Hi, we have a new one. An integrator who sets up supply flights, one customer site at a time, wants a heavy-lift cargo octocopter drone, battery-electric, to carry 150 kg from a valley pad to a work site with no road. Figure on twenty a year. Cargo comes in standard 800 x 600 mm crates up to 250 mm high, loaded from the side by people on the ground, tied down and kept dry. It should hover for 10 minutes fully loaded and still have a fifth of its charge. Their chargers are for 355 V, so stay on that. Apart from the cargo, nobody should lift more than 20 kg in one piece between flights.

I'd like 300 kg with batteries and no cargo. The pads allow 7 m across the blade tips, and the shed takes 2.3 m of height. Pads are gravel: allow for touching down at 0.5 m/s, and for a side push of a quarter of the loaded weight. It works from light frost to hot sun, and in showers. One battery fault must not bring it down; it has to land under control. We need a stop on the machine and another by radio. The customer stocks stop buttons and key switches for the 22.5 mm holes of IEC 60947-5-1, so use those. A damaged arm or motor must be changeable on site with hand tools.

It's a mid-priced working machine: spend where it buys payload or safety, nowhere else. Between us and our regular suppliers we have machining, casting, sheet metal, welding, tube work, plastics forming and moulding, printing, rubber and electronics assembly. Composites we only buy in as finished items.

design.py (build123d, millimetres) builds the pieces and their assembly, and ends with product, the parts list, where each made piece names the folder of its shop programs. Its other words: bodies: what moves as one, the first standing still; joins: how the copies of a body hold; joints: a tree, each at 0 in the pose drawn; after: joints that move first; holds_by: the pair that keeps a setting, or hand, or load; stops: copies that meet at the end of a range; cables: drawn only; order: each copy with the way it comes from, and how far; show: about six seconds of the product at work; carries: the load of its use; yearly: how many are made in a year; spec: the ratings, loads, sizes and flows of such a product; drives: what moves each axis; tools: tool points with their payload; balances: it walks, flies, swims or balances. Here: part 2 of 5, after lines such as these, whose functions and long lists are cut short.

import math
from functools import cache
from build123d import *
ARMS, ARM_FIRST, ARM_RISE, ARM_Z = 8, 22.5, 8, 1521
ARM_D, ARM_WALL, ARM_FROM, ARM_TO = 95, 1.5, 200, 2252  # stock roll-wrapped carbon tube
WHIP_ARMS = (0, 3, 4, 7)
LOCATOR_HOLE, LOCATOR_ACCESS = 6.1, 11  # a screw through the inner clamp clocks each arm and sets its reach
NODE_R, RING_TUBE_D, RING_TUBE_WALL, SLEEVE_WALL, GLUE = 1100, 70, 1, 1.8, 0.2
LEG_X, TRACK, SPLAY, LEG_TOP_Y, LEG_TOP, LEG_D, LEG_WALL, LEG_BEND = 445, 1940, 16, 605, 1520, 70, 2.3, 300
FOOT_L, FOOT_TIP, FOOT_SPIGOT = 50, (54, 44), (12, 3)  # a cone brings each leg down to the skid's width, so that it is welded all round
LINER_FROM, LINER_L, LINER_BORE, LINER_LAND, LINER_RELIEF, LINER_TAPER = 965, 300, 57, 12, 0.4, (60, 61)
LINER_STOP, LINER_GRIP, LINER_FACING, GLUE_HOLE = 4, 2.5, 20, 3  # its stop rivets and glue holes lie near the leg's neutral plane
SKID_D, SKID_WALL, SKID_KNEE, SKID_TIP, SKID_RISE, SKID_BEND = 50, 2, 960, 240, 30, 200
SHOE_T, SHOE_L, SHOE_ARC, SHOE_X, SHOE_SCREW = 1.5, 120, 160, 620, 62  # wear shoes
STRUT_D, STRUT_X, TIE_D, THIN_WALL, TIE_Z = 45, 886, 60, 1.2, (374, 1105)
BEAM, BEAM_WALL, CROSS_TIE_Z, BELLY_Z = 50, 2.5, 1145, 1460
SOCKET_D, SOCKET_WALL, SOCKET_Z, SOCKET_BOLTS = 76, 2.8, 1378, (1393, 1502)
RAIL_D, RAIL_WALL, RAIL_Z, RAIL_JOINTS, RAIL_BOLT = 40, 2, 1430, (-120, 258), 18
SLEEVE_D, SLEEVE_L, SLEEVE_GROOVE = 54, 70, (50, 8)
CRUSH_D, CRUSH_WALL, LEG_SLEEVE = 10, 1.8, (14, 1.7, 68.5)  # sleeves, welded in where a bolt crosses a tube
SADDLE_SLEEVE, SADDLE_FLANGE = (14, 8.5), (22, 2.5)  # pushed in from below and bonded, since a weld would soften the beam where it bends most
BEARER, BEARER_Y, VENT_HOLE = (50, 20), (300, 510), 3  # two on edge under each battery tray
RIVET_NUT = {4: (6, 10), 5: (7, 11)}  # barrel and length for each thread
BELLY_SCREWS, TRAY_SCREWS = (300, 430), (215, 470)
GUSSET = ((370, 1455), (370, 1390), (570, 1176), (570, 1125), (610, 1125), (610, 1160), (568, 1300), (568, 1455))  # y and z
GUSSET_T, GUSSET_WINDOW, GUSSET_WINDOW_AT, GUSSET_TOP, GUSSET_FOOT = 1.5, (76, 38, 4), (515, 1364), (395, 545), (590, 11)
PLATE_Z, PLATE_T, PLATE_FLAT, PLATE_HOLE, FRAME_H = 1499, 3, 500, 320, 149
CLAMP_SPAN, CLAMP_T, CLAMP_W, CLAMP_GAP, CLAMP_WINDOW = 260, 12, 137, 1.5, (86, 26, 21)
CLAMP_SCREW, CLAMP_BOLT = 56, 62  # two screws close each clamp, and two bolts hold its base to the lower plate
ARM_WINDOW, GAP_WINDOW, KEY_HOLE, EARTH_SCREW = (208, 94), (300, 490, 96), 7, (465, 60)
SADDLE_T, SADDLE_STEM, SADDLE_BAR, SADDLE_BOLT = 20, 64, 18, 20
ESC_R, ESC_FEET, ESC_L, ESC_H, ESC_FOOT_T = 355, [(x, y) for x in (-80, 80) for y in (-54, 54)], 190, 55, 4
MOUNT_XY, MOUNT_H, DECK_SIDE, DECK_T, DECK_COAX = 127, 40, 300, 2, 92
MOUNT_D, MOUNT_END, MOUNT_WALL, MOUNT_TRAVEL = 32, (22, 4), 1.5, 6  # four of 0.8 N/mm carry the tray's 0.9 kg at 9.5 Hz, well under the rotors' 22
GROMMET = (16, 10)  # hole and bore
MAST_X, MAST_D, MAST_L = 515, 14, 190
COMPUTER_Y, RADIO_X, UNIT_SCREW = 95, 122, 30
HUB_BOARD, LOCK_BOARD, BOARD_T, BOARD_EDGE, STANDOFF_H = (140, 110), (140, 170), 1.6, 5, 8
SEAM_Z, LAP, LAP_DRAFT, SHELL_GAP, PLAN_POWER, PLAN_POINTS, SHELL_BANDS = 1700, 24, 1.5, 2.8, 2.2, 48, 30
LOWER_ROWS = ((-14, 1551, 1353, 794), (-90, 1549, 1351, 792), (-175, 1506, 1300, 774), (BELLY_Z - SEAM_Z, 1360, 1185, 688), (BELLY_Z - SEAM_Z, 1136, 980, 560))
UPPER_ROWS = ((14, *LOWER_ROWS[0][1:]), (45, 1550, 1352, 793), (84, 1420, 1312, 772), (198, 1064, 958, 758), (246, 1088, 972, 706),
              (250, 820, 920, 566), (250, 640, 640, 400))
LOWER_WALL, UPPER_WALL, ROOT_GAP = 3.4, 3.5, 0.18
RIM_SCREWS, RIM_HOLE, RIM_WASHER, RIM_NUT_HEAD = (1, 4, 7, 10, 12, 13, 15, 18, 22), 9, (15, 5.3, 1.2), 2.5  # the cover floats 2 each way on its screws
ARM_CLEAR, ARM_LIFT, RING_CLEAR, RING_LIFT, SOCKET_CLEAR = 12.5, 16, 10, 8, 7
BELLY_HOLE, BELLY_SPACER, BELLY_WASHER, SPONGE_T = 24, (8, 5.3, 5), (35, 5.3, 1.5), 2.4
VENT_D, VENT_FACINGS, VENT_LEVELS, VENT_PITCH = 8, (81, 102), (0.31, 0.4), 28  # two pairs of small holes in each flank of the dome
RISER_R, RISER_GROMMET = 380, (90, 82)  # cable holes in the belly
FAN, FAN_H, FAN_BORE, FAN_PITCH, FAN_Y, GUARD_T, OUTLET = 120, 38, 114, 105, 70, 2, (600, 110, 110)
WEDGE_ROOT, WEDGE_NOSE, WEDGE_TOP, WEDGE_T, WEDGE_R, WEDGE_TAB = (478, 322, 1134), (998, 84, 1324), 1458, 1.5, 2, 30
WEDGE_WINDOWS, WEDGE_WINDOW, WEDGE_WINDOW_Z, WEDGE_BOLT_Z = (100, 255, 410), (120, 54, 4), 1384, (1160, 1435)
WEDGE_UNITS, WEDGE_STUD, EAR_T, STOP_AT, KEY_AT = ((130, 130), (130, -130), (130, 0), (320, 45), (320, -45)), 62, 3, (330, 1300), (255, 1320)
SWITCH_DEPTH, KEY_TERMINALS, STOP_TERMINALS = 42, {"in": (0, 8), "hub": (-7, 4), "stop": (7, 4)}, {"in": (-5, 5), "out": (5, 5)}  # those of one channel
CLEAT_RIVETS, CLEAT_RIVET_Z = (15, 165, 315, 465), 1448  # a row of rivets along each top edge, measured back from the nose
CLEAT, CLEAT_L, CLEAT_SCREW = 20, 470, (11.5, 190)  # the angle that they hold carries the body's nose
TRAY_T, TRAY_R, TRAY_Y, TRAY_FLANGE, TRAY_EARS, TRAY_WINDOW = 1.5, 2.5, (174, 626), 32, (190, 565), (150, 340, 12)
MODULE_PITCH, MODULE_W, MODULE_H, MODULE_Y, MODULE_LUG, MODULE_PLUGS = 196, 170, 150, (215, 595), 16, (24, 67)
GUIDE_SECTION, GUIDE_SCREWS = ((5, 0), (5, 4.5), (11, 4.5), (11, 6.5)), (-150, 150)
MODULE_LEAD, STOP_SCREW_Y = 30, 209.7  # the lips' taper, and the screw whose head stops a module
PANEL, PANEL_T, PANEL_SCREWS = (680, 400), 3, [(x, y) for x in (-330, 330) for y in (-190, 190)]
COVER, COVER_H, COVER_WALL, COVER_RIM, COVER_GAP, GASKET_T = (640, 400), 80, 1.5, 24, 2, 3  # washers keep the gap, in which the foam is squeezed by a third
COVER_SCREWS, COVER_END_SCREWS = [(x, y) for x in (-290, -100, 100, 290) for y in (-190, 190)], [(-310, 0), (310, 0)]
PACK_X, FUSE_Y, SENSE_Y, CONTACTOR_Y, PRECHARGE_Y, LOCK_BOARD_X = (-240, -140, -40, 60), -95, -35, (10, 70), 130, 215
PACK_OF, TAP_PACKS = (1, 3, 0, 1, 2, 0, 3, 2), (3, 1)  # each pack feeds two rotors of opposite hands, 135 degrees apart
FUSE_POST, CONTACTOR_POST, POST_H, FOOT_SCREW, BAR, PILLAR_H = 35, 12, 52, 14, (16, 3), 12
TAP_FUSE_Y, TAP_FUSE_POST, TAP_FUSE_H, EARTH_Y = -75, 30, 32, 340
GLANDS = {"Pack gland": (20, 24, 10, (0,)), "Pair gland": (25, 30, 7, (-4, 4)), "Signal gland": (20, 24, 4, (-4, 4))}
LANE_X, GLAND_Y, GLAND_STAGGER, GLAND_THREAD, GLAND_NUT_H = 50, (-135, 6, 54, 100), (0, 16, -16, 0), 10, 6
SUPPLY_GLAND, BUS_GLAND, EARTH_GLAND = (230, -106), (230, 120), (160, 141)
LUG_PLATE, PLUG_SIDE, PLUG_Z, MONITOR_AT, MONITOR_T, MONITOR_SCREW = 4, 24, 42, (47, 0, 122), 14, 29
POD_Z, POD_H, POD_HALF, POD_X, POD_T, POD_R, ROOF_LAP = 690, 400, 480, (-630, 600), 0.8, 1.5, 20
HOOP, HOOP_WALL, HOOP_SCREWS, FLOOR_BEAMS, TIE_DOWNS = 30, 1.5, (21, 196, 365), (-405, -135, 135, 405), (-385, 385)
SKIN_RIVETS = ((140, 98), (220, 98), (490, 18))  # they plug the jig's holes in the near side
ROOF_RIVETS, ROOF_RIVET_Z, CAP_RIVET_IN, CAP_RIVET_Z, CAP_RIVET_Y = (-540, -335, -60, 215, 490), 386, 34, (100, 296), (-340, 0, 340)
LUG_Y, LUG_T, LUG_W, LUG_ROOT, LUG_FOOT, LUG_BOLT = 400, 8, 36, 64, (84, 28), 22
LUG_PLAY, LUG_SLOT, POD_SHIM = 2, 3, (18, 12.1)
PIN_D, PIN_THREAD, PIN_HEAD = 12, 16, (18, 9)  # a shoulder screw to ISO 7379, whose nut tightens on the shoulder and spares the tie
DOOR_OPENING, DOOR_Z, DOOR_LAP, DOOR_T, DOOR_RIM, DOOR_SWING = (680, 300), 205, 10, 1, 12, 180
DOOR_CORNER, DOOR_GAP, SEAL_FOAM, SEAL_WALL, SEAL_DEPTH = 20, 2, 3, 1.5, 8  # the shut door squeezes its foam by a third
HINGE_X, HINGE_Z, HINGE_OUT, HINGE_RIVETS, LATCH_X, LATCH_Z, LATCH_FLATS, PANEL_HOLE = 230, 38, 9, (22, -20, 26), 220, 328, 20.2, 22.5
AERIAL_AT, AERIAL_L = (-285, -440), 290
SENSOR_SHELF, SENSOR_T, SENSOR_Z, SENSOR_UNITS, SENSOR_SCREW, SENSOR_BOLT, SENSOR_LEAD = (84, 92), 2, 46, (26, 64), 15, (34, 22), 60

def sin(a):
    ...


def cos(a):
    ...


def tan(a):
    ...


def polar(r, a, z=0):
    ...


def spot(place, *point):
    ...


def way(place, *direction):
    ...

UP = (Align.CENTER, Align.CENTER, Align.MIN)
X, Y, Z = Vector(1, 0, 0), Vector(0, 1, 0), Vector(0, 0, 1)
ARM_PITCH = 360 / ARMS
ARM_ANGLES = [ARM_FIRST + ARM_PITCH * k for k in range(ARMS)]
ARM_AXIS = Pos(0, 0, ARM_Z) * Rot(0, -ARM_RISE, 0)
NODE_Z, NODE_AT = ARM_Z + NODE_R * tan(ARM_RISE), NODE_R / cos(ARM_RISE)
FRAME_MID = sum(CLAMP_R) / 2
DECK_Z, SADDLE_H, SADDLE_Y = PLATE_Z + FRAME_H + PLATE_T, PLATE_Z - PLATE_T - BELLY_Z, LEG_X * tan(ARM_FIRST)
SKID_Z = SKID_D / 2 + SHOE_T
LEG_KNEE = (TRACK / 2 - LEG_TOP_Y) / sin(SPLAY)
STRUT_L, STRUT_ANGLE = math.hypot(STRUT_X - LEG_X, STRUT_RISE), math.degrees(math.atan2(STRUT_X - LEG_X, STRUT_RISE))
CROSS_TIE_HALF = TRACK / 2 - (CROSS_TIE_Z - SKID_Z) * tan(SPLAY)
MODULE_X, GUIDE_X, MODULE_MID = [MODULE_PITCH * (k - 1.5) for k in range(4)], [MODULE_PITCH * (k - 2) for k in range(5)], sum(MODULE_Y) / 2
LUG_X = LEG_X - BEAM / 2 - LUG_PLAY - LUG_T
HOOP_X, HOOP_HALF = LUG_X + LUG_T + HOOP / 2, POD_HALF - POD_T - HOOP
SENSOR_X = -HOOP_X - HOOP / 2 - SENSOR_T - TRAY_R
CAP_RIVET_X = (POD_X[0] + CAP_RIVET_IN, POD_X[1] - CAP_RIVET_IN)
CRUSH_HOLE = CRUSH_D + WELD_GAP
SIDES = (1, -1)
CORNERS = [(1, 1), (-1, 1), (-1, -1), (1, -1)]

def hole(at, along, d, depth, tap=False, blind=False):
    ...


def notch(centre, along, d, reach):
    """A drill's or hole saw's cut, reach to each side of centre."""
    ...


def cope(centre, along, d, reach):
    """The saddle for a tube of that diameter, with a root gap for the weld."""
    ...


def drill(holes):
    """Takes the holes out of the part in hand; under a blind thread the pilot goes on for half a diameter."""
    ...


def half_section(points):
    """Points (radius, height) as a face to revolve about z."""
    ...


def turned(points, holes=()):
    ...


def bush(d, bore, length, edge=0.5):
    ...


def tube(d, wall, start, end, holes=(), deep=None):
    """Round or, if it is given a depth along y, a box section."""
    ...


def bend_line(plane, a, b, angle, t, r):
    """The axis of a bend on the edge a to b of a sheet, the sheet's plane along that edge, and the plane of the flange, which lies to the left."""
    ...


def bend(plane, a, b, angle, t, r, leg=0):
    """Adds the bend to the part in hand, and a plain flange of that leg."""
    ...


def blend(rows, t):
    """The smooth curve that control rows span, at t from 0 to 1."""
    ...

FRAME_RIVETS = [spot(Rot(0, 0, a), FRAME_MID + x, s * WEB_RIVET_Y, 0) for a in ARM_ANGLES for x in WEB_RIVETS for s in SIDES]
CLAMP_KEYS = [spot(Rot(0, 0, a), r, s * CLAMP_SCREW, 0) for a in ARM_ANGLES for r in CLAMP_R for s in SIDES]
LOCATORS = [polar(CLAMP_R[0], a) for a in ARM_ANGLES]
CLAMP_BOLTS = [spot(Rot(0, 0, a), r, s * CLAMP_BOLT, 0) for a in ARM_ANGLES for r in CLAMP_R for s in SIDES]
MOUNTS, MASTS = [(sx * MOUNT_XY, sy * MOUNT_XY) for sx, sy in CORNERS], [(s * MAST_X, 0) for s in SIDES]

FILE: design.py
ESC_SCREWS = [spot(Rot(0, 0, a), ESC_R + x, y, 0) for a in ARM_ANGLES for x, y in ESC_FEET]
EARTH_SCREWS = [spot(Rot(0, 0, a), *EARTH_SCREW, 0) for a in ARM_ANGLES[::4]]
UPPER_PLATE_HOLES = [hole(Vector(p) + Z * PLATE_T, -Z, RIVET_NUT[d][0], PLATE_T + 2) for d, points in ((4, ESC_SCREWS + EARTH_SCREWS), (5, MOUNTS)) for p in points]


def centre_plate(holes, drilled=()):
    near, far, rib = GAP_WINDOW
    with BuildSketch() as gap:
        Polygon(*[(r, s * (r * sin(ARM_PITCH / 2) - rib) / cos(ARM_PITCH / 2)) for r, s in ((near, -1), (far, -1), (far, 1), (near, 1))], align=None)
        fillet(gap.vertices(), 20)
    with BuildPart() as part:
        with BuildSketch() as plate:
            RegularPolygon(PLATE_FLAT, ARMS, major_radius=False)
            fillet(plate.vertices(), 40)
            Circle(PLATE_HOLE / 2, mode=Mode.SUBTRACT)
            with PolarLocations(0, ARMS):
                add(gap.sketch, mode=Mode.SUBTRACT)
            with PolarLocations(FRAME_MID, ARMS, ARM_FIRST):
                RectangleRounded(*ARM_WINDOW, 20, mode=Mode.SUBTRACT)
            for d, points in ((5.1, FRAME_RIVETS), *holes):
                with Locations(*points):
                    Circle(d / 2, mode=Mode.SUBTRACT)
        extrude(amount=PLATE_T)
        if drilled:
            drill(drilled)
    return part.part


@cache
def make_lower_plate():
    return centre_plate([(6.6, CLAMP_BOLTS)])


@cache
def make_upper_plate():
    """A key reaches every clamp's screws through it, so that an arm comes out with the plate in place."""
    return centre_plate([(6.6, MASTS), (KEY_HOLE, CLAMP_KEYS), (LOCATOR_ACCESS, LOCATORS)], UPPER_PLATE_HOLES)


SADDLE_HOLES = ([hole((0, s * CLAMP_BOLT, SADDLE_H), -Z, 6.6, SADDLE_BAR + 3) for s in SIDES]
                + [hole((0, s * SADDLE_BOLT, 0), Z, 8, 22, tap=True, blind=True) for s in SIDES])


def saddle_outline():
    with BuildSketch() as sketch:
        Rectangle(SADDLE_STEM, SADDLE_H, align=(Align.CENTER, Align.MIN))
        with Locations((0, SADDLE_H)):
            Rectangle(CLAMP_W, SADDLE_BAR, align=(Align.CENTER, Align.MAX))
        fillet([v for v in sketch.vertices() if abs(v.X) < CLAMP_BOLT and v.Y > 0], 6.5)
    return sketch.face()


@cache
def make_frame_saddle():
    with BuildPart() as part:
        extrude(Plane.YZ * saddle_outline(), SADDLE_T / 2, both=True)
        drill(SADDLE_HOLES)
    return part.part


# ---- Avionics
def board_holes(size):
    """At the corners, and in the middle of the long sides."""
    middles = [(0, s) if size[0] > size[1] else (s, 0) for s in SIDES]
    return [(sx * (size[0] / 2 - BOARD_EDGE), sy * (size[1] / 2 - BOARD_EDGE)) for sx, sy in CORNERS + middles]


def board(size):
    with BuildPart() as part:
        with BuildSketch():
            RectangleRounded(*size, 3)
            with Locations(*board_holes(size)):
                Circle(3.2 / 2, mode=Mode.SUBTRACT)
        extrude(amount=BOARD_T)
    return part.part


@cache
def make_hub_board():
    return board(HUB_BOARD)


@cache
def make_interlock_board():
    return board(LOCK_BOARD)


COMPUTERS, RADIOS = [Pos(0, s * COMPUTER_Y, 0) for s in SIDES], [Pos(s * RADIO_X, 0, 0) * Rot(0, 0, 90) for s in SIDES]
DECK_UNIT_SCREWS = [spot(p, s * UNIT_SCREW, 0, 0) for p in COMPUTERS + RADIOS for s in SIDES]
COAX_HOLES = [polar(DECK_COAX, ARM_ANGLES[k]) for k in WHIP_ARMS]
DECK_HOLES = [hole((x, y, DECK_T), -Z, 4.2, DECK_T + 2) for x, y in board_holes(HUB_BOARD)]


@cache
def make_avionics_tray():
    with BuildPart() as part:
        with BuildSketch():
            RectangleRounded(DECK_SIDE, DECK_SIDE, 24)
            for d, points in ((5.5, MOUNTS), (4.5, DECK_UNIT_SCREWS), (GROMMET[0], COAX_HOLES), (56, [(0, 0)] + [(sx * 88, sy * 88) for sx, sy in CORNERS])):
                with Locations(*points):
                    Circle(d / 2, mode=Mode.SUBTRACT)
        extrude(amount=DECK_T)
        drill(DECK_HOLES)
    return part.part


@cache
def make_sheet_grommet(size, sheet):
    r, bore = size[0] / 2, size[1] / 2
    return turned([(bore, -2), (r, -2), (r + 0.7, 0), (r, 0), (r, sheet), (r + 2.5, sheet), (r + 2, sheet + 2), (bore, sheet + 2)])


MAST = [(0, 0), (MAST_D / 2 - 0.5, 0), (MAST_D / 2, 0.5), (MAST_D / 2, MAST_L - 0.5), (MAST_D / 2 - 0.5, MAST_L), (0, MAST_L)]
MAST_HOLES = [hole((0, 0, 0), Z, 6, 15, tap=True, blind=True), hole((0, 0, MAST_L), -Z, 6, 15, tap=True, blind=True)]


@cache
def make_aerial_mast():
    return turned(MAST, MAST_HOLES)


def boxed(size, corner=4, holes=(), ribs=0):
    """A bought unit's case, with ribs across its top."""
    with BuildPart() as part:
        with BuildSketch():
            RectangleRounded(size[0], size[1], corner)
        extrude(amount=size[2])
        if ribs:
            with Locations((0, 0, size[2])), GridLocations(0, size[1] / (ribs + 1), 1, ribs):
                Box(size[0], size[1] / (ribs + 1) / 2, size[2] / 2, mode=Mode.SUBTRACT)
        if holes:
            drill(holes)
    return part.part


def feet(apart, d=4, depth=10):
    return [hole((s * apart, 0, 0), Z, d, depth, tap=True) for s in SIDES]


@cache
def make_motor_controller():
    with BuildPart() as part:
        with BuildSketch():
            RectangleRounded(ESC_L, 120, 5)
            with Locations(*ESC_FEET):
                Circle(4.5 / 2, mode=Mode.SUBTRACT)
        extrude(amount=ESC_FOOT_T)
        Box(ESC_L, 96, ESC_H, align=UP)
        with Locations((0, 0, ESC_H)), GridLocations(0, 8, 1, 11):
            Box(ESC_L, 5.5, 40, mode=Mode.SUBTRACT)
        with Locations((-83, 0, 4)):
            Box(24, 96, ESC_H - 4, align=UP)
        with Locations((50, 0, ESC_H - 20)):
            Cylinder(40, 20, align=UP)
        with Locations((14, 0, 18)):
            Box(40, 110, 22, align=UP)
    return part.part


@cache
def make_flight_computer():
    with BuildPart() as part:
        add(boxed((95, 45, 16), holes=feet(UNIT_SCREW)))
        with Locations((0, 0, 16)):
            Box(38, 38, 20, align=UP)
    return part.part


@cache
def make_radio():
    return boxed((80, 44, 20), holes=feet(UNIT_SCREW))


@cache
def make_satellite_receiver():
    return turned([(0, -10), (3, -10), (3, 0), (38, 0), (38, 10), (30, 18), (0, 18)])


@cache
def make_rubber_mount():
    """A hollow ball between two metal ends, drawn loaded; the peg inside stops it in a hard landing."""
    (end, low), nut = (MOUNT_END[0] / 2, MOUNT_END[1]), MOUNT_H - 10
    high, inner = MOUNT_H - low, end - MOUNT_WALL
    with BuildPart() as part:
        with BuildSketch(Plane.XZ):
            with BuildLine():
                Polyline((inner, low), (4, low), (4, nut - MOUNT_TRAVEL), (0, nut - MOUNT_TRAVEL), (0, -12), (2.5, -12), (2.5, 0), (end, 0), (end, low))
                Polyline((end, high), (end, MOUNT_H), (2.5, MOUNT_H), (2.5, nut), (5, nut), (5, high), (inner, high))
                for less in (0, MOUNT_WALL):
                    ThreePointArc((end - less, low), (MOUNT_D / 2 - less, MOUNT_H / 2), (end - less, high))
            make_face()
        revolve(axis=Axis.Z)
    return part.part


PLUG_TAPS = [hole((0, 0, 0), Z, 4, 11, tap=True)]


@cache
def make_sensor_plug():
    return boxed((26, 30, 24), 3, PLUG_TAPS)


# ---- Body
def plan_normal(k):
    """The way that the k-th of the outline's points faces; they lie about evenly round it."""
    f = 360 * k / PLAN_POINTS
    return math.degrees(math.atan2(1.9 * math.copysign(abs(sin(f)) ** 1.2, sin(f)), math.copysign(abs(cos(f)) ** 1.2, cos(f))))


def skin_point(rows, facing, t):
    z, nose, tail, half = blend(rows, t)
    power = PLAN_POWER / (PLAN_POWER - 1)
    u, v = (nose + tail) / 2 * cos(facing), half * sin(facing)
    reach = (abs(u) ** power + abs(v) ** power) ** (1 / power)
    return Vector((nose - tail) / 2 + (nose + tail) / 2 * math.copysign(abs(u / reach) ** (power - 1), u),
                  half * math.copysign(abs(v / reach) ** (power - 1), v), z)


def skin_rings(rows, out, past=0):
    """A shell's level outlines, that far outside its rows; the lap at the seam runs on by past."""
    up, start = math.copysign(1, rows[0][0]), abs(rows[0][0])
    facings = [plan_normal(k) for k in range(PLAN_POINTS)]
    rings = [[skin_point(rows, a, 0) + polar(out + lap * tan(LAP_DRAFT), a, -up * lap) for a in facings] for lap in (start + LAP / 2 + past, 0)]
    for t in (k / SHELL_BANDS for k in range(1, SHELL_BANDS + 1)):
        rings.append([skin_point(rows, a, t) + polar(1, a + 90).cross(skin_point(rows, a, t + 1e-6) - skin_point(rows, a, t - 1e-6)).normalized() * (up * out)
                      for a in facings])
    return [*rings[:-1], [Vector(p.X, p.Y, rows[-1][0] + up * out) for p in rings[-1]]]


def skin(rings):
    return Solid.make_loft([Wire([Edge.make_spline(ring, periodic=True, parameters=list(range(PLAN_POINTS + 1)))]) for ring in rings], ruled=True)


def crossing(start, along):
    """Where a line from inside the body passes the seam's outline."""
    _, nose, tail, half = LOWER_ROWS[0]
    while abs((start.X - (nose - tail) / 2) / ((nose + tail) / 2)) ** PLAN_POWER + abs(start.Y / half) ** PLAN_POWER < 1:
        start += along
    return start


def tube_notches(upper):
    """Arms and ring brace leave at the seam. A second plunge opens a notch into a slot, so that the ring drops in and the cover lifts off."""
    cuts, drop = [], Z * SEAM_Z
    for k, a in enumerate(ARM_ANGLES[:4]):
        along = way(Rot(0, 0, a) * ARM_AXIS, 1, 0, 0)
        at = crossing(Z * ARM_Z, along) - drop
        plunges = {0: (-20, 0, ARM_LIFT), 3: (0, ARM_LIFT)}.get(k, (0,)) if upper else (0,)
        cuts += [notch(at + Z * z, along, ARM_D + 2 * ARM_CLEAR, 150) for z in plunges]
    for inner, outer in ((0, 1), (3, 2)):
        start = polar(NODE_R, ARM_ANGLES[inner], NODE_Z)
        along = (polar(NODE_R, ARM_ANGLES[outer], NODE_Z) - start).normalized()
        cuts += [notch(crossing(start, along) - drop + Z * z, along, RING_TUBE_D + 2 * RING_CLEAR, 220) for z in (0, RING_LIFT if upper else 28)]
    return cuts


def rim_point(k, out=0, across=10):
    """Where a washer or a nut's flange lies on the drafted lap."""
    start = LOWER_ROWS[0][0]
    return skin_point(LOWER_ROWS, plan_normal(k), 0) + polar(out + (across / 2 - start) * tan(LAP_DRAFT), plan_normal(k), -start)


def rim_holes(d):
    return [notch(rim_point(k), polar(-1, plan_normal(k)), d, 12) for k in RIM_SCREWS]


FAN_SCREWS = [(sx * FAN_PITCH / 2, sy * FAN_PITCH / 2) for sx, sy in CORNERS]
FAN_TAPS = [hole((x, y, 0), Z, 4, 10, tap=True) for x, y in FAN_SCREWS]


def belly_holes():
    sizes = [(LEG_X, LEG_TOP_Y, SOCKET_D + 2 * SOCKET_CLEAR), (LEG_X, SADDLE_Y, SADDLE_STEM + 16), (RISER_R * cos(45), RISER_R * sin(45), RISER_GROMMET[0]), OUTLET]
    sizes = [(s * x, y, d) for x, y, d in sizes for s in SIDES] + [(0, FAN_Y, FAN_BORE)] + [(x, FAN_Y + y, 4.5) for x, y in FAN_SCREWS]
    return [hole((x, y, BELLY_Z - SEAM_Z - 2), Z, d, 50 if d > SOCKET_D else 10) for x, y, d in sizes]


def belly_screws(s):
    """On one side: into the cross beams and the wedge's cleat."""
    return [(sx * LEG_X, s * y) for sx in SIDES for y in BELLY_SCREWS] + [(p.X, p.Y) for p in cleat_screws(s)]


def belly_fixings():
    """They are drilled from one jig, once the halves are welded."""
    return [hole((x, y, BELLY_Z - SEAM_Z - 2), Z, BELLY_HOLE, 12) for x, y in belly_screws(1)]


def lower_cuts():
    return tube_notches(False) + rim_holes(RIVET_NUT[5][0]) + belly_holes()


VENTS = [notch(skin_point(UPPER_ROWS, a, t) + Z * s * VENT_PITCH / 2, polar(-1, a), VENT_D, 26) for a, t in zip(VENT_FACINGS, VENT_LEVELS) for s in SIDES]
UPPER_CUTS = tube_notches(True) + rim_holes(RIM_HOLE) + VENTS


def shell_half(rows, outer, inner, cuts):
    """The left half. Each shell is formed in two halves and welded on the centre line, since the former can't draw so thin a wall over the whole."""
    with BuildPart() as part:
        add(skin(skin_rings(rows, outer)))
        add(skin(skin_rings(rows, inner, past=5)), mode=Mode.SUBTRACT)
        split(bisect_by=Plane.ZX.offset(ROOT_GAP / 2))
        drill(cuts)
    return part.part


@cache
def make_lower_shell_left():
    return shell_half(LOWER_ROWS, 0, -LOWER_WALL, lower_cuts() + belly_fixings())


@cache
def make_upper_shell_left():
    return shell_half(UPPER_ROWS, SHELL_GAP + UPPER_WALL, SHELL_GAP, UPPER_CUTS)


@cache
def make_lower_shell_right():
    return mirror(make_lower_shell_left(), Plane.XZ)


@cache
def make_upper_shell_right():
    return mirror(make_upper_shell_left(), Plane.XZ)


@cache
def make_sponge_grommet():
    bore, r, flange = BELLY_SPACER[0] / 2, BELLY_HOLE / 2, BELLY_WASHER[0] / 2 - 2
    return turned([(bore, 0), (r, 0), (r, LOWER_WALL), (flange, LOWER_WALL), (flange, LOWER_WALL + SPONGE_T), (bore, LOWER_WALL + SPONGE_T)])


@cache
def make_fan():
    """It draws from below."""
    with BuildPart() as part:
        with BuildSketch():
            RectangleRounded(FAN, FAN, 6)
            Circle(FAN_BORE / 2, mode=Mode.SUBTRACT)
            Circle(26)
        extrude(amount=FAN_H)
        with Locations((0, 0, FAN_H - 2)), PolarLocations(41, 4, 45):
            Box(36, 5, 4)
        with Locations((0, 0, FAN_H / 2 - 2)), PolarLocations(38, 7):
            Box(30, 30, 1.6, rotation=(45, 0, 0))
        drill(FAN_TAPS)
    return part.part


@cache
def make_fan_guard():
    with BuildPart() as part:
        with BuildSketch():
            for r in range(FAN_BORE // 2, 10, -9):
                Circle(r + 1)
                Circle(r - 1, mode=Mode.SUBTRACT)
            for a in (45, -45):
                Rectangle(FAN_PITCH / cos(45), 4, rotation=a)
            with Locations(*FAN_SCREWS):
                Circle(5)
                Circle(4.5 / 2, mode=Mode.SUBTRACT)
        extrude(amount=GUARD_T)
    return part.part


@cache
def make_rivet_nut(d, head=0):
    barrel, length = RIVET_NUT[d]
    top = [(d, 0), (d, head)] if head else []
    return turned([(d / 2, -length), (barrel / 2, -length), (barrel / 2, 0), *top, (d / 2, head)])


# ---- Landing gear
def bent_tube(d, wall, corners, radius, holes):
    with BuildPart() as part:
        with BuildLine() as line:
            FilletPolyline(*corners, radius=radius)
        with BuildSketch(Plane(corners[0], z_dir=corners[1] - corners[0])):
            Circle(d / 2)
            Circle(d / 2 - wall, mode=Mode.SUBTRACT)
        sweep(path=line.wire())
        drill(holes)
    return part.part


LEG_INSET = LEG_TOP_Y - TRACK / 2
LEG_PATH = [spot(Rot(SPLAY, 0, 0), 0, 0, FOOT_L), Vector(0, LEG_INSET, LEG_KNEE * cos(SPLAY)), Vector(0, LEG_INSET, LEG_TOP - SKID_Z)]
LINER_D, LINER = LEG_D - 2 * (LEG_WALL + GLUE), Rot(SPLAY, 0, 0) * Pos(0, 0, LINER_FROM)
LINER_STOPS, LINER_FILLS = [[hole(polar(LEG_D / 2, LINER_FACING, z), polar(-1, LINER_FACING), d, 5) for z in (inset, LINER_L - inset)]
                            for d, inset in ((4.1, -LINER_STOP), (GLUE_HOLE, 2 * LINER_LAND))]
LINER_END = [(LINER_BORE / 2, LINER_TAPER[0]), (LINER_TAPER[1] / 2, 0), (LINER_D / 2 - 1, 0), (LINER_D / 2, 1), (LINER_D / 2, LINER_LAND),
             (LINER_D / 2 - LINER_RELIEF, LINER_LAND + 2)]
FOOT_BORE_R = LINER_D / 2 - FOOT_SPIGOT[1]
LEG_FOOT = [(FOOT_TIP[1] / 2, 0), (FOOT_TIP[0] / 2, 0), (LEG_D / 2, FOOT_L - 4), (LEG_D / 2, FOOT_L), (LINER_D / 2, FOOT_L), (LINER_D / 2, FOOT_L + FOOT_SPIGOT[0] - 1),
            (LINER_D / 2 - 1, FOOT_L + FOOT_SPIGOT[0]), (FOOT_BORE_R, FOOT_L + FOOT_SPIGOT[0]), (FOOT_BORE_R, FOOT_L)]
FOOT_COPE = [cope((0, 0, 0), X, SKID_D, 45)]
LEG_HOLES = [*[cope((0, LEG_INSET, z - SKID_Z), X, LEG_SLEEVE[0], 40) for z in SOCKET_BOLTS],
             *[hole(spot(LINER, h["at"]), way(LINER, h["along"]), h["d"], h["depth"]) for h in LINER_STOPS + LINER_FILLS]]
SKID_PATH = [Vector(-SKID_KNEE - SKID_TIP * cos(SKID_RISE), 0, SKID_TIP * sin(SKID_RISE)), Vector(-SKID_KNEE, 0, 0), Vector(SKID_KNEE, 0, 0),
             Vector(SKID_KNEE + SKID_TIP * cos(SKID_RISE), 0, SKID_TIP * sin(SKID_RISE))]
SHOE_WAYS = [Vector(0, s * sin(SHOE_SCREW), -cos(SHOE_SCREW)) for s in SIDES]
SKID_HOLES = [hole(X * s * SHOE_X + n * SKID_D / 2, -n, 3.4, 5) for s in SIDES for n in SHOE_WAYS]
SHOE_HOLES = [hole(n * SKID_Z, -n, 4.5, 4) for n in SHOE_WAYS]
STRUT_HOLES = [cope((0, 0, 0), (sin(STRUT_ANGLE), 0, cos(STRUT_ANGLE)), LEG_D, 90), cope((0, 0, STRUT_L), (cos(STRUT_ANGLE), 0, -sin(STRUT_ANGLE)), SKID_D, 90),
               hole((STRUT_D / 2, 0, STRUT_L / 2), -X, 4, 5)]
TIE_HOLES = [cope((0, 0, s * LEG_X), X, LEG_D, 45) for s in SIDES] + [hole((-TIE_D / 2, 0, 0), X, 4, 5)]


@cache
def make_leg():
    return bent_tube(LEG_D, LEG_WALL, LEG_PATH, LEG_BEND, LEG_HOLES)


@cache
def make_leg_liner():
    """It goes into the loose leg, between two rivets. Once the gear is welded, epoxy is pumped in at the leg's lower glue hole until it shows at the upper."""
    return turned(LINER_END + [(r, LINER_L - z) for r, z in LINER_END[::-1]])


@cache
def make_leg_foot():
    return turned(LEG_FOOT, FOOT_COPE)


@cache
def make_leg_sleeve():
    d, wall, length = LEG_SLEEVE
    return tube(d, wall, -length / 2, length / 2)


@cache
def make_skid():
    return bent_tube(SKID_D, SKID_WALL, SKID_PATH, SKID_BEND, SKID_HOLES)


@cache
def make_strut():
    return tube(STRUT_D, THIN_WALL, 0, STRUT_L, STRUT_HOLES)


@cache
def make_side_tie():
    return tube(TIE_D, THIN_WALL, -LEG_X, LEG_X, TIE_HOLES)


CAP_PLUG, CAP_HOLLOW = SKID_D / 2 - SKID_WALL - GLUE, 38
SKID_CAP = [(CAP_HOLLOW / 2, -12), (CAP_PLUG - 1, -12), (CAP_PLUG, -11), (CAP_PLUG, 0), (SKID_D / 2, 0), (SKID_D / 2, 3), (SKID_D / 2 - 6, 9), (0, 9),
            (0, 6), (CAP_HOLLOW / 2, 6)]


@cache
def make_skid_cap():
    return turned(SKID_CAP)


@cache
def make_wear_shoe():
    with BuildPart() as part:
        with BuildSketch(Plane.YZ):
            Circle(SKID_Z)
            Circle(SKID_D / 2, mode=Mode.SUBTRACT)
            Polygon((0, 0), polar(60, -90 - SHOE_ARC / 2), (0, -60), polar(60, SHOE_ARC / 2 - 90), align=None, mode=Mode.INTERSECT)
        extrude(amount=SHOE_L / 2, both=True)
        drill(SHOE_HOLES)
    return part.part

# ---- Wedge bracket, in the plane of its sloping floor
WEDGE_SLOPE = math.degrees(math.atan2(WEDGE_NOSE[2] - WEDGE_ROOT[2], WEDGE_NOSE[0] - WEDGE_ROOT[0]))
WEDGE_FLARE = math.degrees(math.atan2(WEDGE_ROOT[1] - WEDGE_NOSE[1], WEDGE_NOSE[0] - WEDGE_ROOT[0]))
WEDGE_L, WEDGE_RELIEF = (WEDGE_NOSE[0] - WEDGE_ROOT[0]) / cos(WEDGE_SLOPE), 4
WEDGE_SET = Pos(0, 0, WEDGE_ROOT[2]) * Rot(0, -WEDGE_SLOPE, 0)
PLUMB = way(WEDGE_SET.inverse(), 0, 0, 1)


def wedge_side(s):
    """The bends of one side and of its bolting tab, as bend() takes them, and the side's corners: root and nose, below and above."""
    side = (Plane.XY, *[(0, s * WEDGE_ROOT[1]), (WEDGE_L, s * WEDGE_NOSE[1])][::s],
            math.degrees(math.acos(sin(WEDGE_SLOPE) * sin(WEDGE_FLARE))), WEDGE_T, WEDGE_R)
    plane = bend_line(*side)[2]
    root, nose = [plane.from_local_coords((x, 0)) for x in (0, math.dist(*side[1:3]))][::s]
    root_top, nose_top = [p + PLUMB * (WEDGE_TOP - spot(WEDGE_SET, p).Z) for p in (root, nose)]
    tab = (plane, *[tuple(plane.to_local_coords(p))[:2] for p in (root + PLUMB * 10, root_top)][::s], WEDGE_FLARE - 90, WEDGE_T, WEDGE_R)
    return side, tab, plane, (root, nose, nose_top, root_top)


WEDGE_FOOT = spot(WEDGE_SET, bend_line(*wedge_side(1)[1])[2].from_local_coords((0, WEDGE_TAB / 2 + 2, WEDGE_T)))
WEDGE = Pos(LEG_X + BEAM / 2 - WEDGE_FOOT.X, 0, 0) * WEDGE_SET
WEDGE_BOLT_Y = WEDGE_FOOT.Y
WEDGE_STUDS = [(x + s * WEDGE_STUD, y) for x, y in WEDGE_UNITS for s in SIDES]


def on_wedge_side(s, back, z):
    """A place on the outside of a side, that far back from the nose and that high, with x level."""
    _, _, plane, (_, _, nose_top, root_top) = wedge_side(s)
    level = (root_top - nose_top).normalized()
    return Plane(nose_top + level * back - PLUMB * (WEDGE_TOP - z), x_dir=level, z_dir=-plane.z_dir)


CLEAT_MID = (CLEAT_RIVETS[0] + CLEAT_RIVETS[-1]) / 2
CLEAT_HOLES = ([hole((0, BELLY_Z - CLEAT_RIVET_Z, back - CLEAT_MID), X, 4.1, 4) for back in CLEAT_RIVETS]
               + [hole((CLEAT_SCREW[0], 0, s * CLEAT_SCREW[1]), Y, RIVET_NUT[5][0], 4) for s in SIDES])


def cleat_place(s):
    """The angle's corner lies inside the top edge, with x inward and y down."""
    side = on_wedge_side(s, CLEAT_MID, BELLY_Z)
    return WEDGE * Plane(side.origin - side.z_dir * WEDGE_T, x_dir=-side.z_dir, z_dir=side.z_dir.cross(PLUMB)).location


def cleat_screws(s):
    return [spot(cleat_place(s), h["at"]) for h in CLEAT_HOLES[len(CLEAT_RIVETS):]]


@cache
def make_wedge_cleat():
    with BuildPart() as part:
        with BuildSketch():
            Rectangle(CLEAT, WEDGE_T, align=Align.MIN)
            Rectangle(WEDGE_T, CLEAT, align=Align.MIN)
        extrude(amount=CLEAT_L / 2, both=True)
        drill(CLEAT_HOLES)
    return part.part


@cache
def make_wedge_bracket():
    nose = [(WEDGE_L + WEDGE_RELIEF, s * (WEDGE_NOSE[1] - WEDGE_RELIEF)) for s in SIDES]
    with BuildPart() as part:
        with BuildSketch():
            Polygon((0, -WEDGE_ROOT[1]), (WEDGE_L, -WEDGE_NOSE[1]), *nose[::-1], (WEDGE_L, WEDGE_NOSE[1]), (0, WEDGE_ROOT[1]), align=None)
            with Locations(*WEDGE_STUDS):
                Circle(4 / 2, mode=Mode.SUBTRACT)
        extrude(amount=WEDGE_T)
        front = (Plane.XY, *nose, 90 - WEDGE_SLOPE, WEDGE_T, WEDGE_R)
        bend(*front, leg=WEDGE_TOP - spot(WEDGE_SET, bend_line(*front)[2].origin).Z)
        for s in SIDES:
            side, tab, plane, corners = wedge_side(s)
            bend(*side)
            extrude(Face(Wire.make_polygon(corners)), WEDGE_T, dir=plane.z_dir)
            bend(*tab, leg=WEDGE_TAB)
            with BuildSketch(*[on_wedge_side(s, back, WEDGE_WINDOW_Z) for back in WEDGE_WINDOWS]):
                RectangleRounded(*WEDGE_WINDOW)
            extrude(amount=-WEDGE_T, mode=Mode.SUBTRACT)
            drill([notch(seat.origin, seat.z_dir, 4.1, 4) for back in CLEAT_RIVETS for seat in [on_wedge_side(s, back, CLEAT_RIVET_Z)]])
            drill([notch(spot(WEDGE.inverse(), LEG_X + BEAM / 2, s * WEDGE_BOLT_Y, z), way(WEDGE.inverse(), 1, 0, 0), 7, 4) for z in WEDGE_BOLT_Z])
        # IEC 60947-5-1 holes for the stop button and the key switch, on the far side
        drill([notch(seat.origin, seat.z_dir, PANEL_HOLE, 4) for seat in (on_wedge_side(1, *STOP_AT), on_wedge_side(1, *KEY_AT))])
    return part.part


def flanged(size):
    """A bought unit with a bolting ear at each end."""
    with BuildPart() as part:
        add(boxed(size, ribs=6))
        with BuildSketch():
            RectangleRounded(2 * WEDGE_STUD + 14, 30, 4)
            with Locations(*[(s * WEDGE_STUD, 0) for s in SIDES]):
                Circle(4.5 / 2, mode=Mode.SUBTRACT)
        extrude(amount=EAR_T)
    return part.part


@cache
def make_converter():
    return flanged((108, 62, 28))


@cache
def make_buffer_battery():
    return flanged((108, 70, 44))


@cache
def make_stop_receiver():
    with BuildPart() as part:
        add(flanged((108, 62, 28)))
        with Locations((40, 0, 0)):
            Cylinder(5, 110, align=UP)
    return part.part


@cache
def make_stop_button():
    return turned([(0, -SWITCH_DEPTH), (11, -SWITCH_DEPTH), (11, 0), (15, 0), (15, 8), (9, 8), (9, 18), (20, 18), (20, 26), (14, 30), (0, 30)])


@cache
def make_key_switch():
    return turned([(0, -SWITCH_DEPTH), (11, -SWITCH_DEPTH), (11, 0), (14.5, 0), (14.5, 10), (11, 14), (0, 14)])


@cache
def make_panel_nut():
    return turned(bush(30, 22, 8))


# ---- Bay frame. Cross members lie along z, with x as in the aircraft and y down.
def cross_hole(y, z, d):
    return notch((0, -z, y), X, d, BEAM / 2 + 3)


def side_hole(y, z, d):
    return hole((-BEAM / 2, -z, y), X, d, BEAM_WALL + 3)


def top_hole(x, y, d=RIVET_NUT[5][0], side=-1):
    return hole((x, side * BEAM / 2, y), Y * -side, d, BEAM_WALL + 3)


SADDLE_BOLTS = [(-s * SADDLE_BOLT * sin(ARM_FIRST), side * (SADDLE_Y + s * SADDLE_BOLT * cos(ARM_FIRST))) for side in SIDES for s in SIDES]
POD_PIN_HOLES = [cross_hole(s * LUG_Y, 0, PIN_D + 0.2) for s in SIDES]
CROSS_TIE_HOLES = ([cope((0, 0, s * CROSS_TIE_HALF), (0, cos(SPLAY), s * sin(SPLAY)), LEG_D, 50) for s in SIDES]
                   + [cross_hole(s * WEDGE_BOLT_Y, WEDGE_BOLT_Z[0] - CROSS_TIE_Z, CRUSH_HOLE) for s in SIDES]
                   + [top_hole(0, s * y) for y in TRAY_SCREWS for s in SIDES])
CROSS_BEAM_HOLES = ([cope((0, 0, s * LEG_TOP_Y), Y, SOCKET_D, 35) for s in SIDES]
                    + [cross_hole(s * WEDGE_BOLT_Y, WEDGE_BOLT_Z[1] - BELLY_Z + BEAM / 2, CRUSH_HOLE) for s in SIDES]
                    + [top_hole(x, y, d, side) for x, y in SADDLE_BOLTS for d, side in ((SADDLE_SLEEVE[0] + GLUE, 1), (SADDLE_SLEEVE[1], -1))]
                    + [top_hole(0, s * y) for y in BELLY_SCREWS for s in SIDES])
# A gusset is screwed to the welded gear. Once the top frame is bolted on, the beam is drilled through the gusset's holes and riveted to it.
TIE_GUSSET_HOLES = [side_hole(sy * GUSSET_FOOT[0], sz * GUSSET_FOOT[1], RIVET_NUT[5][0]) for sy, sz in CORNERS]
BEAM_GUSSET_HOLES = [side_hole(s * y, 0, 5.1) for y in GUSSET_TOP for s in SIDES]
GUSSET_X = LEG_X - BEAM / 2 - GUSSET_T
GUSSET_RIVETS, GUSSET_SCREWS = [(y, BELLY_Z - BEAM / 2) for y in GUSSET_TOP], [(GUSSET_FOOT[0], CROSS_TIE_Z + s * GUSSET_FOOT[1]) for s in SIDES]
SOCKET_HOLES = [notch((0, 0, z - SOCKET_Z), X, 10.5, 44) for z in SOCKET_BOLTS]
STUB_LENGTHS = (LEG_X + RAIL_JOINTS[0] - 0.5, LEG_X - RAIL_JOINTS[1] - 0.5)
MIDDLE_RAIL_L = RAIL_JOINTS[1] - RAIL_JOINTS[0] - 1
MIDDLE_RAIL_HOLES = [notch((0, 0, z), X, 6.4, 24) for z in (RAIL_BOLT - 0.5, MIDDLE_RAIL_L - RAIL_BOLT + 0.5)]
SLEEVE_R, GROOVE_R, GROOVE_Z = SLEEVE_D / 2, SLEEVE_GROOVE[0] / 2, SLEEVE_GROOVE[1] / 2
RAIL_COUPLING = [(r, z - SLEEVE_L / 2) for r, z in bush(SLEEVE_D, RAIL_D + 0.3, SLEEVE_L, 1)]
RAIL_COUPLING[3:3] = [(SLEEVE_R, -GROOVE_Z), (GROOVE_R, -GROOVE_Z), (GROOVE_R, GROOVE_Z), (SLEEVE_R, GROOVE_Z)]
RAIL_COUPLING_HOLES = [h for s in SIDES for h in (hole((-SLEEVE_R, 0, s * RAIL_BOLT), X, 6.4, 11), hole((SLEEVE_R, 0, s * RAIL_BOLT), -X, 6, 11, tap=True))]


def rail_stub_holes(length):
    return [cope((0, 0, 0), X, SOCKET_D, 30), notch((0, 0, length + 0.5 - RAIL_BOLT), X, 6.4, 24)]


@cache
def make_cross_tie():
    return tube(BEAM, BEAM_WALL, -CROSS_TIE_HALF, CROSS_TIE_HALF, CROSS_TIE_HOLES + POD_PIN_HOLES + TIE_GUSSET_HOLES, BEAM)


@cache
def make_cross_beam():
    return tube(BEAM, BEAM_WALL, -LEG_TOP_Y, LEG_TOP_Y, CROSS_BEAM_HOLES + BEAM_GUSSET_HOLES, BEAM)


BEARER_HALF = LEG_X - BEAM / 2
BEARER_HOLES = [hole((-BEARER[0] / 2, 0, 0), X, VENT_HOLE, 4)]


@cache
def make_tray_bearer():
    return tube(BEARER[0], HOOP_WALL, -BEARER_HALF, BEARER_HALF, BEARER_HOLES, BEARER[1])


@cache
def make_beam_sleeve():
    return tube(CRUSH_D, CRUSH_WALL, -BEAM / 2, BEAM / 2)


SADDLE_HAT = [(SADDLE_SLEEVE[1] / 2, -SADDLE_FLANGE[1]), (SADDLE_FLANGE[0] / 2, -SADDLE_FLANGE[1]), (SADDLE_FLANGE[0] / 2, 0), (SADDLE_SLEEVE[0] / 2, 0),
              (SADDLE_SLEEVE[0] / 2, BEAM - BEAM_WALL - 0.5), (SADDLE_SLEEVE[0] / 2 - 0.5, BEAM - BEAM_WALL), (SADDLE_SLEEVE[1] / 2, BEAM - BEAM_WALL)]


@cache
def make_saddle_sleeve():
    """Its flange lies under the beam, and its tip bears on the top wall."""
    return turned(SADDLE_HAT)


@cache
def make_knee_gusset():
    with BuildPart() as part:
        with BuildSketch() as plate:
            Polygon(*GUSSET, align=None)
            fillet(plate.vertices(), 6)
            with Locations(GUSSET_WINDOW_AT):
                RectangleRounded(*GUSSET_WINDOW, mode=Mode.SUBTRACT)
            for d, points in ((5.5, GUSSET_SCREWS), (5.1, GUSSET_RIVETS)):
                with Locations(*points):
                    Circle(d / 2, mode=Mode.SUBTRACT)
        extrude(amount=GUSSET_T)
    return part.part


@cache
def make_leg_socket():
    return tube(SOCKET_D, SOCKET_WALL, 0, LEG_TOP - SOCKET_Z, SOCKET_HOLES)


@cache
def make_rear_rail_stub():
    return tube(RAIL_D, RAIL_WALL, 0, STUB_LENGTHS[0], rail_stub_holes(STUB_LENGTHS[0]))


@cache
def make_front_rail_stub():
    return tube(RAIL_D, RAIL_WALL, 0, STUB_LENGTHS[1], rail_stub_holes(STUB_LENGTHS[1]))


@cache
def make_middle_rail():
    return tube(RAIL_D, RAIL_WALL, 0, MIDDLE_RAIL_L, MIDDLE_RAIL_HOLES)


@cache
def make_rail_coupling():
    return turned(RAIL_COUPLING, RAIL_COUPLING_HOLES)


# ---- Batteries and switchgear. The tray has the aircraft's centre line at its origin.
TRAY_HALF = LEG_X - LEG_D / 2 - 3
TRAY_NUTS = [(x, y) for x, y in PANEL_SCREWS + COVER_SCREWS if y > 0] + [(x, y) for x in MODULE_X for y in (STOP_SCREW_Y, MODULE_Y[1] + MODULE_LUG)]


@cache
def make_battery_tray():
    with BuildPart() as part:
        with BuildSketch():
            with Locations((0, sum(TRAY_Y) / 2)):
                Rectangle(2 * TRAY_HALF, TRAY_Y[1] - TRAY_Y[0])
            with Locations((0, sum(TRAY_EARS) / 2)):
                RectangleRounded(2 * LEG_X + BEAM - 2, TRAY_EARS[1] - TRAY_EARS[0], 8)
            with Locations(*[(x, MODULE_MID) for x in MODULE_X]):
                RectangleRounded(*TRAY_WINDOW, mode=Mode.SUBTRACT)
            for d, points in ((6, [(s * LEG_X, y) for s in SIDES for y in TRAY_SCREWS]),
                              (4.5, [(x, MODULE_MID + y) for x in GUIDE_X for y in GUIDE_SCREWS]), (8.75, TRAY_NUTS), (4, [(LEG_X, EARTH_Y)])):
                with Locations(*points):
                    Circle(d / 2, mode=Mode.SUBTRACT)
        extrude(amount=TRAY_T)
        for s, y in zip((-1, 1), TRAY_Y):
            bend(Plane.XY, (-s * TRAY_HALF, y), (s * TRAY_HALF, y), -90, TRAY_T, TRAY_R, leg=TRAY_FLANGE - TRAY_R)
    return part.part


GUIDE_OUTLINE, GUIDE_L = [*GUIDE_SECTION, *[(-x, z) for x, z in GUIDE_SECTION[::-1]]], MODULE_Y[1] - MODULE_Y[0]
GUIDE_HOLES = [hole((0, y, 0), Z, 4, 10, tap=True) for y in GUIDE_SCREWS]


@cache
def make_battery_guide():
    with BuildPart() as part:
        with BuildSketch(Plane.XZ):
            Polygon(*GUIDE_OUTLINE, align=None)
        extrude(amount=GUIDE_L / 2, both=True)
        drill(GUIDE_HOLES)
    return part.part


MODULE_TAPS = [hole(Vector(MONITOR_AT) + X * s * MONITOR_SCREW, -Y, 4, 8, tap=True) for s in SIDES]


@cache
def make_battery_module():
    """Its front is at y = 0, with two plugs, a grip and the lug that locks it; its lips taper, to find the guides."""
    lip = MODULE_PITCH / 2 - GUIDE_SECTION[0][0] - 0.3
    with BuildPart() as part:
        with BuildSketch(Plane.XZ):
            RectangleRounded(MODULE_W, MODULE_H, 6, align=(Align.CENTER, Align.MIN))
        extrude(amount=GUIDE_L)
        with BuildSketch():
            edge = [(MODULE_W / 2, -GUIDE_L), (lip, MODULE_LEAD - GUIDE_L), (lip, 0)]
            Polygon(*edge, *[(-x, y) for x, y in edge[::-1]], align=None)
        extrude(amount=GUIDE_SECTION[1][1] - 0.3)
        with Locations((0, MODULE_LUG / 2 + 4, 0)):
            Box(20, MODULE_LUG + 8, LUG_PLATE, align=UP)
        with Locations((0, MODULE_LUG, 0)):
            Hole(6.6 / 2, 10)
        with Locations(*[(x, PLUG_SIDE / 2, PLUG_Z) for x in MODULE_PLUGS]):
            Box(PLUG_SIDE, PLUG_SIDE, 40)
        with Locations((-50, 9, 22)):
            Box(44, 18, 66, align=UP)
            with Locations((0, -4, 8)):
                Box(50, 10, 50, align=UP, mode=Mode.SUBTRACT)
        drill(MODULE_TAPS)
    return part.part


@cache
def make_battery_monitor():
    """Each set of modules has its own, which stays on its module and is unplugged with it."""
    return boxed((72, 44, MONITOR_T), holes=feet(MONITOR_SCREW, 4.5, MONITOR_T))


FUSE_POSTS = (FUSE_Y - FUSE_POST, FUSE_Y + FUSE_POST)
BAR_Y = (FUSE_POSTS[1], CONTACTOR_Y[0] - CONTACTOR_POST)
PANEL_FEET = [(x + s * FOOT_SCREW * (y != FUSE_Y), y + s * 2 * FOOT_SCREW * (y == FUSE_Y)) for x in PACK_X
              for y in (FUSE_Y, *CONTACTOR_Y, PRECHARGE_Y) for s in SIDES]
TAP_FUSES = [(PACK_X[pack] + LANE_X, TAP_FUSE_Y) for pack in TAP_PACKS]
PANEL_FEET += [(x, y + s * 2 * FOOT_SCREW) for x, y in TAP_FUSES for s in SIDES]
LOCK_BOARD_FEET = [(LOCK_BOARD_X + x, y) for x, y in board_holes(LOCK_BOARD)]
PACK_POSTS = (FUSE_POSTS[0], CONTACTOR_Y[0] + CONTACTOR_POST, CONTACTOR_Y[1] - CONTACTOR_POST, CONTACTOR_Y[1] + CONTACTOR_POST)
POST_GLANDS = [[(x + LANE_X, y + math.copysign(1, y) * stagger) for y in GLAND_Y] for x, stagger in zip(PACK_X, GLAND_STAGGER)]
TAP_GLANDS = [(PACK_X[pack] - LANE_X, TAP_FUSE_Y + GLAND_STAGGER[pack]) for pack in TAP_PACKS]
GLAND_AT = {"Pack gland": [p for row in POST_GLANDS for p in row[::3]], "Pair gland": [p for row in POST_GLANDS for p in row[1:3]],
            "Signal gland": [*TAP_GLANDS, SUPPLY_GLAND, BUS_GLAND, EARTH_GLAND]}
COVER_HOLES = [hole((x, y, 5), -Z, 7, 8) for x, y in COVER_SCREWS + COVER_END_SCREWS]


@cache
def make_switchgear_panel():
    with BuildPart() as part:
        with BuildSketch():
            RectangleRounded(*PANEL, 8)
            for d, points in ((6.6, PANEL_SCREWS + COVER_SCREWS + COVER_END_SCREWS), (4.5, PANEL_FEET), (3.4, LOCK_BOARD_FEET),
                              *[(GLANDS[name][0] + 0.5, points) for name, points in GLAND_AT.items()]):
                with Locations(*points):
                    Circle(d / 2, mode=Mode.SUBTRACT)
        extrude(amount=PANEL_T)
    return part.part


def cover_body(inset, margin=0):
    """The cover's outside, or with inset its inside, on a slab."""
    with BuildPart() as part:
        with BuildSketch():
            RectangleRounded(COVER[0] - 2 * (COVER_RIM + inset / cos(5)), COVER[1] - 2 * (COVER_RIM + inset / cos(5)), 30 - inset / cos(5))
        extrude(amount=COVER_H - inset, taper=5)
        fillet(part.faces().sort_by(Axis.Z)[-1].edges(), 12 - inset)
        with Locations((0, 0, COVER_WALL - inset - 20)):
            Box(COVER[0] + 2 * margin, COVER[1] + 2 * margin, 20, align=UP)
        flange = part.faces().filter_by(Plane.XY).sort_by(Axis.Z)[1]
        fillet(flange.inner_wires()[0].edges(), 2 + inset)
    return part.part


@cache
def make_switchgear_cover():
    """No cable passes through it; with the modules out, it lifts and leaves sideways."""
    with BuildPart() as part:
        add(cover_body(0))
        add(cover_body(COVER_WALL, 10), mode=Mode.SUBTRACT)
        drill(COVER_HOLES)
    return part.part


@cache
def make_cover_gasket():
    """Its holes grip the washers on which the cover is screwed down."""
    with BuildPart() as part:
        with BuildSketch():
            Rectangle(*COVER)
            RectangleRounded(COVER[0] - 2 * (COVER_RIM - 2), COVER[1] - 2 * (COVER_RIM - 2), 32, mode=Mode.SUBTRACT)
            with Locations(*COVER_SCREWS, *COVER_END_SCREWS):
                Circle(11.5 / 2, mode=Mode.SUBTRACT)
        extrude(amount=GASKET_T)
    return part.part


@cache
def make_gland(name):
    """Its thread points to -z."""
    d, flats, bore, lanes = GLANDS[name]
    with BuildPart() as part:
        revolve(half_section([(0, -GLAND_THREAD), (d / 2, -GLAND_THREAD), (d / 2, 0), (flats / 2 - 1, 0), (flats / 2 - 1, 17), (d / 2 - 2, 22), (0, 22)]), Axis.Z)
        with BuildSketch():
            RegularPolygon(flats / 2, 6, major_radius=False)
        extrude(amount=6)
        with Locations(*[(0, y) for y in lanes]):
            Hole(bore / 2)
    return part.part


@cache
def make_gland_nut(name):
    d, flats = GLANDS[name][:2]
    with BuildPart() as part:
        with BuildSketch():
            RegularPolygon(flats / 2, 6, major_radius=False)
            Circle(d / 2, mode=Mode.SUBTRACT)
        extrude(amount=GLAND_NUT_H)
    return part.part


@cache
def make_bus_bar():
    with BuildPart() as part:
        with BuildSketch():
            with Locations((0, sum(BAR_Y) / 2)):
                RectangleRounded(BAR[0], BAR_Y[1] - BAR_Y[0] + BAR[0], 3)
            with Locations(*[(0, y) for y in BAR_Y]):
                Circle(6.6 / 2, mode=Mode.SUBTRACT)
        extrude(amount=BAR[1])
    return part.part


FUSE_TAPS = [hole((0, s * 2 * FOOT_SCREW, 0), Z, 4, 10, tap=True) for s in SIDES] + [hole((0, s * FUSE_POST, POST_H), -Z, 6, 14, tap=True) for s in SIDES]
CONTACTOR_TAPS = feet(FOOT_SCREW) + [hole((0, s * CONTACTOR_POST, POST_H), -Z, 6, 14, tap=True) for s in SIDES]


@cache
def make_fuse():
    with BuildPart() as part:
        add(boxed((30, 96, 18)))
        with Locations((0, 0, 34)):
            Cylinder(12, 2 * FUSE_POST, rotation=(90, 0, 0))
        with Locations(*[(0, s * FUSE_POST, 0) for s in SIDES]):
            Box(26, 16, POST_H, align=UP)
        drill(FUSE_TAPS)
    return part.part


@cache
def make_tap_fuse():
    return boxed((20, 76, TAP_FUSE_H), holes=FUSE_TAPS[:2])


@cache
def make_contactor():
    with BuildPart() as part:
        Cylinder(22, POST_H - 6, align=UP)
        with Locations(*[(0, s * CONTACTOR_POST, 0) for s in SIDES]):
            Cylinder(7, POST_H, align=UP)
        drill(CONTACTOR_TAPS)
    return part.part


@cache
def make_current_sensor():
    with BuildPart() as part:
        Box(32, 12, 22)
        Box(BAR[0], 12, BAR[1], mode=Mode.SUBTRACT)
    return part.part


@cache
def make_precharge_unit():
    return boxed((56, 36, 32), holes=feet(FOOT_SCREW))


@cache
def make_board_pillar():
    with BuildPart() as part:
        with BuildSketch():
            RegularPolygon(5.5 / 2, 6, major_radius=False)
            Circle(3 / 2, mode=Mode.SUBTRACT)
        extrude(amount=PILLAR_H)
    return part.part


@cache
def make_sensor_bracket():
    """The shelf lies flat, and its flange stands on the x axis."""
    with BuildPart() as part:
        with BuildSketch():
            Rectangle(*SENSOR_SHELF, align=(Align.CENTER, Align.MIN))
            with Locations(*[(s * SENSOR_SCREW, y) for s in SIDES for y in SENSOR_UNITS]):
                Circle(4.5 / 2, mode=Mode.SUBTRACT)
        extrude(amount=SENSOR_T)
        flange = bend(Plane.XY, (SENSOR_SHELF[0] / 2, 0), (-SENSOR_SHELF[0] / 2, 0), 90, SENSOR_T, TRAY_R, leg=28)
        drill([notch((s * SENSOR_BOLT[0], flange.origin.Y, SENSOR_BOLT[1]), Y, 4.5, 4) for s in SIDES])
    return part.part


@cache
def make_camera():
    with BuildPart() as part:
        add(boxed((44, 32, 30), holes=feet(SENSOR_SCREW)))
        Cylinder(11, 48, align=UP)
    return part.part


@cache
def make_range_sensor():
    with BuildPart() as part:
        add(boxed((48, 30, 22), holes=feet(SENSOR_SCREW)))
        with Locations(*[(s * 11, 0, 20) for s in SIDES]):
            Cylinder(9, 12, align=UP)
    return part.part


# ---- Cargo pod; skin, roof and ends have the pod's floor at z = 0
def cap_rivets(x):
    """Points on the pod's outside, and the ways that they face."""
    return ([(Vector(x, s * POD_HALF, z), Y * s) for s in SIDES for z in CAP_RIVET_Z]
            + [(Vector(x, y, z), n) for z, n in ((0, -Z), (POD_H, Z)) for y in CAP_RIVET_Y])


def through(points, d):
    return [hole(p + n, -n, d, 8) for p, n in points]


ROOF_RIVET_AT = [(Vector(x, s * (POD_HALF + POD_T), ROOF_RIVET_Z), Y * s) for s in SIDES for x in ROOF_RIVETS]
HOOP_SCREW_AT = [(Vector(sx * HOOP_X, sy * POD_HALF, z), Y * sy) for sx, sy in CORNERS for z in HOOP_SCREWS]
TIE_DOWN_AT = [(Vector(x, y, 0), -Z) for y in FLOOR_BEAMS[::3] for x in TIE_DOWNS]
SKIN_RIVET_AT = [(Vector(x, -POD_HALF, z), -Y) for x, z in SKIN_RIVETS]
ROOF_LEADS = [AERIAL_AT, (SENSOR_X - SENSOR_UNITS[1], SENSOR_LEAD)]
WALL_HINGE_AT, DOOR_HINGE_AT = [[(Vector(sx * HINGE_X + s * HINGE_RIVETS[0], POD_HALF + out, HINGE_Z + z), Y) for sx in SIDES for s in SIDES]
                                for out, z in zip((0, DOOR_GAP + DOOR_T), HINGE_RIVETS[1:])]
CAP_RIVET_AT = [p for x in CAP_RIVET_X for p in cap_rivets(x)]


@cache
def make_pod_skin():
    flat = POD_HALF - POD_T - POD_R
    with BuildPart() as part:
        with Locations((sum(POD_X) / 2, 0)):
            Box(POD_X[1] - POD_X[0], 2 * flat, POD_T, align=UP)
        for s in SIDES:
            bend(Plane.XY, *[(x, s * flat) for x in POD_X[::s]], 90, POD_T, POD_R, leg=POD_H - 2 * (POD_T + POD_R) - 1)
        with BuildSketch(Plane.XZ.offset(-POD_HALF)):
            with Locations((0, DOOR_Z)):
                RectangleRounded(*DOOR_OPENING, DOOR_CORNER)
        extrude(amount=POD_T, mode=Mode.SUBTRACT)
        with BuildSketch():
            with Locations((SENSOR_X - SENSOR_UNITS[0], 0)):
                Circle(14)
            with Locations((SENSOR_X - SENSOR_UNITS[1], 0)):
                SlotOverall(50, 28, rotation=90)
        extrude(amount=POD_T, mode=Mode.SUBTRACT)
        drill(through(ROOF_RIVET_AT + SKIN_RIVET_AT + WALL_HINGE_AT + [(p, n) for p, n in CAP_RIVET_AT if p.Z < POD_H], 4.1)
              + through(HOOP_SCREW_AT, 4.5) + through(TIE_DOWN_AT, 6.6) + through([(Vector(*AERIAL_AT), -Z)], 10.2))
    return part.part


@cache
def make_pod_roof():
    flat, under = POD_HALF - POD_R, Plane.XY.offset(POD_H - POD_T)
    with BuildPart() as part:
        with BuildSketch(under):
            with Locations((sum(POD_X) / 2, 0)):
                Rectangle(POD_X[1] - POD_X[0], 2 * flat)
            with Locations(*[(sx * (LUG_X + LUG_T / 2), sy * LUG_Y) for sx, sy in CORNERS]):
                RectangleRounded(LUG_T + 2, LUG_ROOT + 2 * LUG_SLOT + 2, 1, mode=Mode.SUBTRACT)
            with Locations(*ROOF_LEADS):
                Circle(GROMMET[0] / 2, mode=Mode.SUBTRACT)
        extrude(amount=POD_T)
        for s in SIDES:
            bend(under, *[(x, s * flat) for x in POD_X[::s]], -90, POD_T, POD_R, leg=ROOF_LAP)
        drill(through(ROOF_RIVET_AT + [(p, n) for p, n in CAP_RIVET_AT if p.Z == POD_H], 4.1))
    return part.part
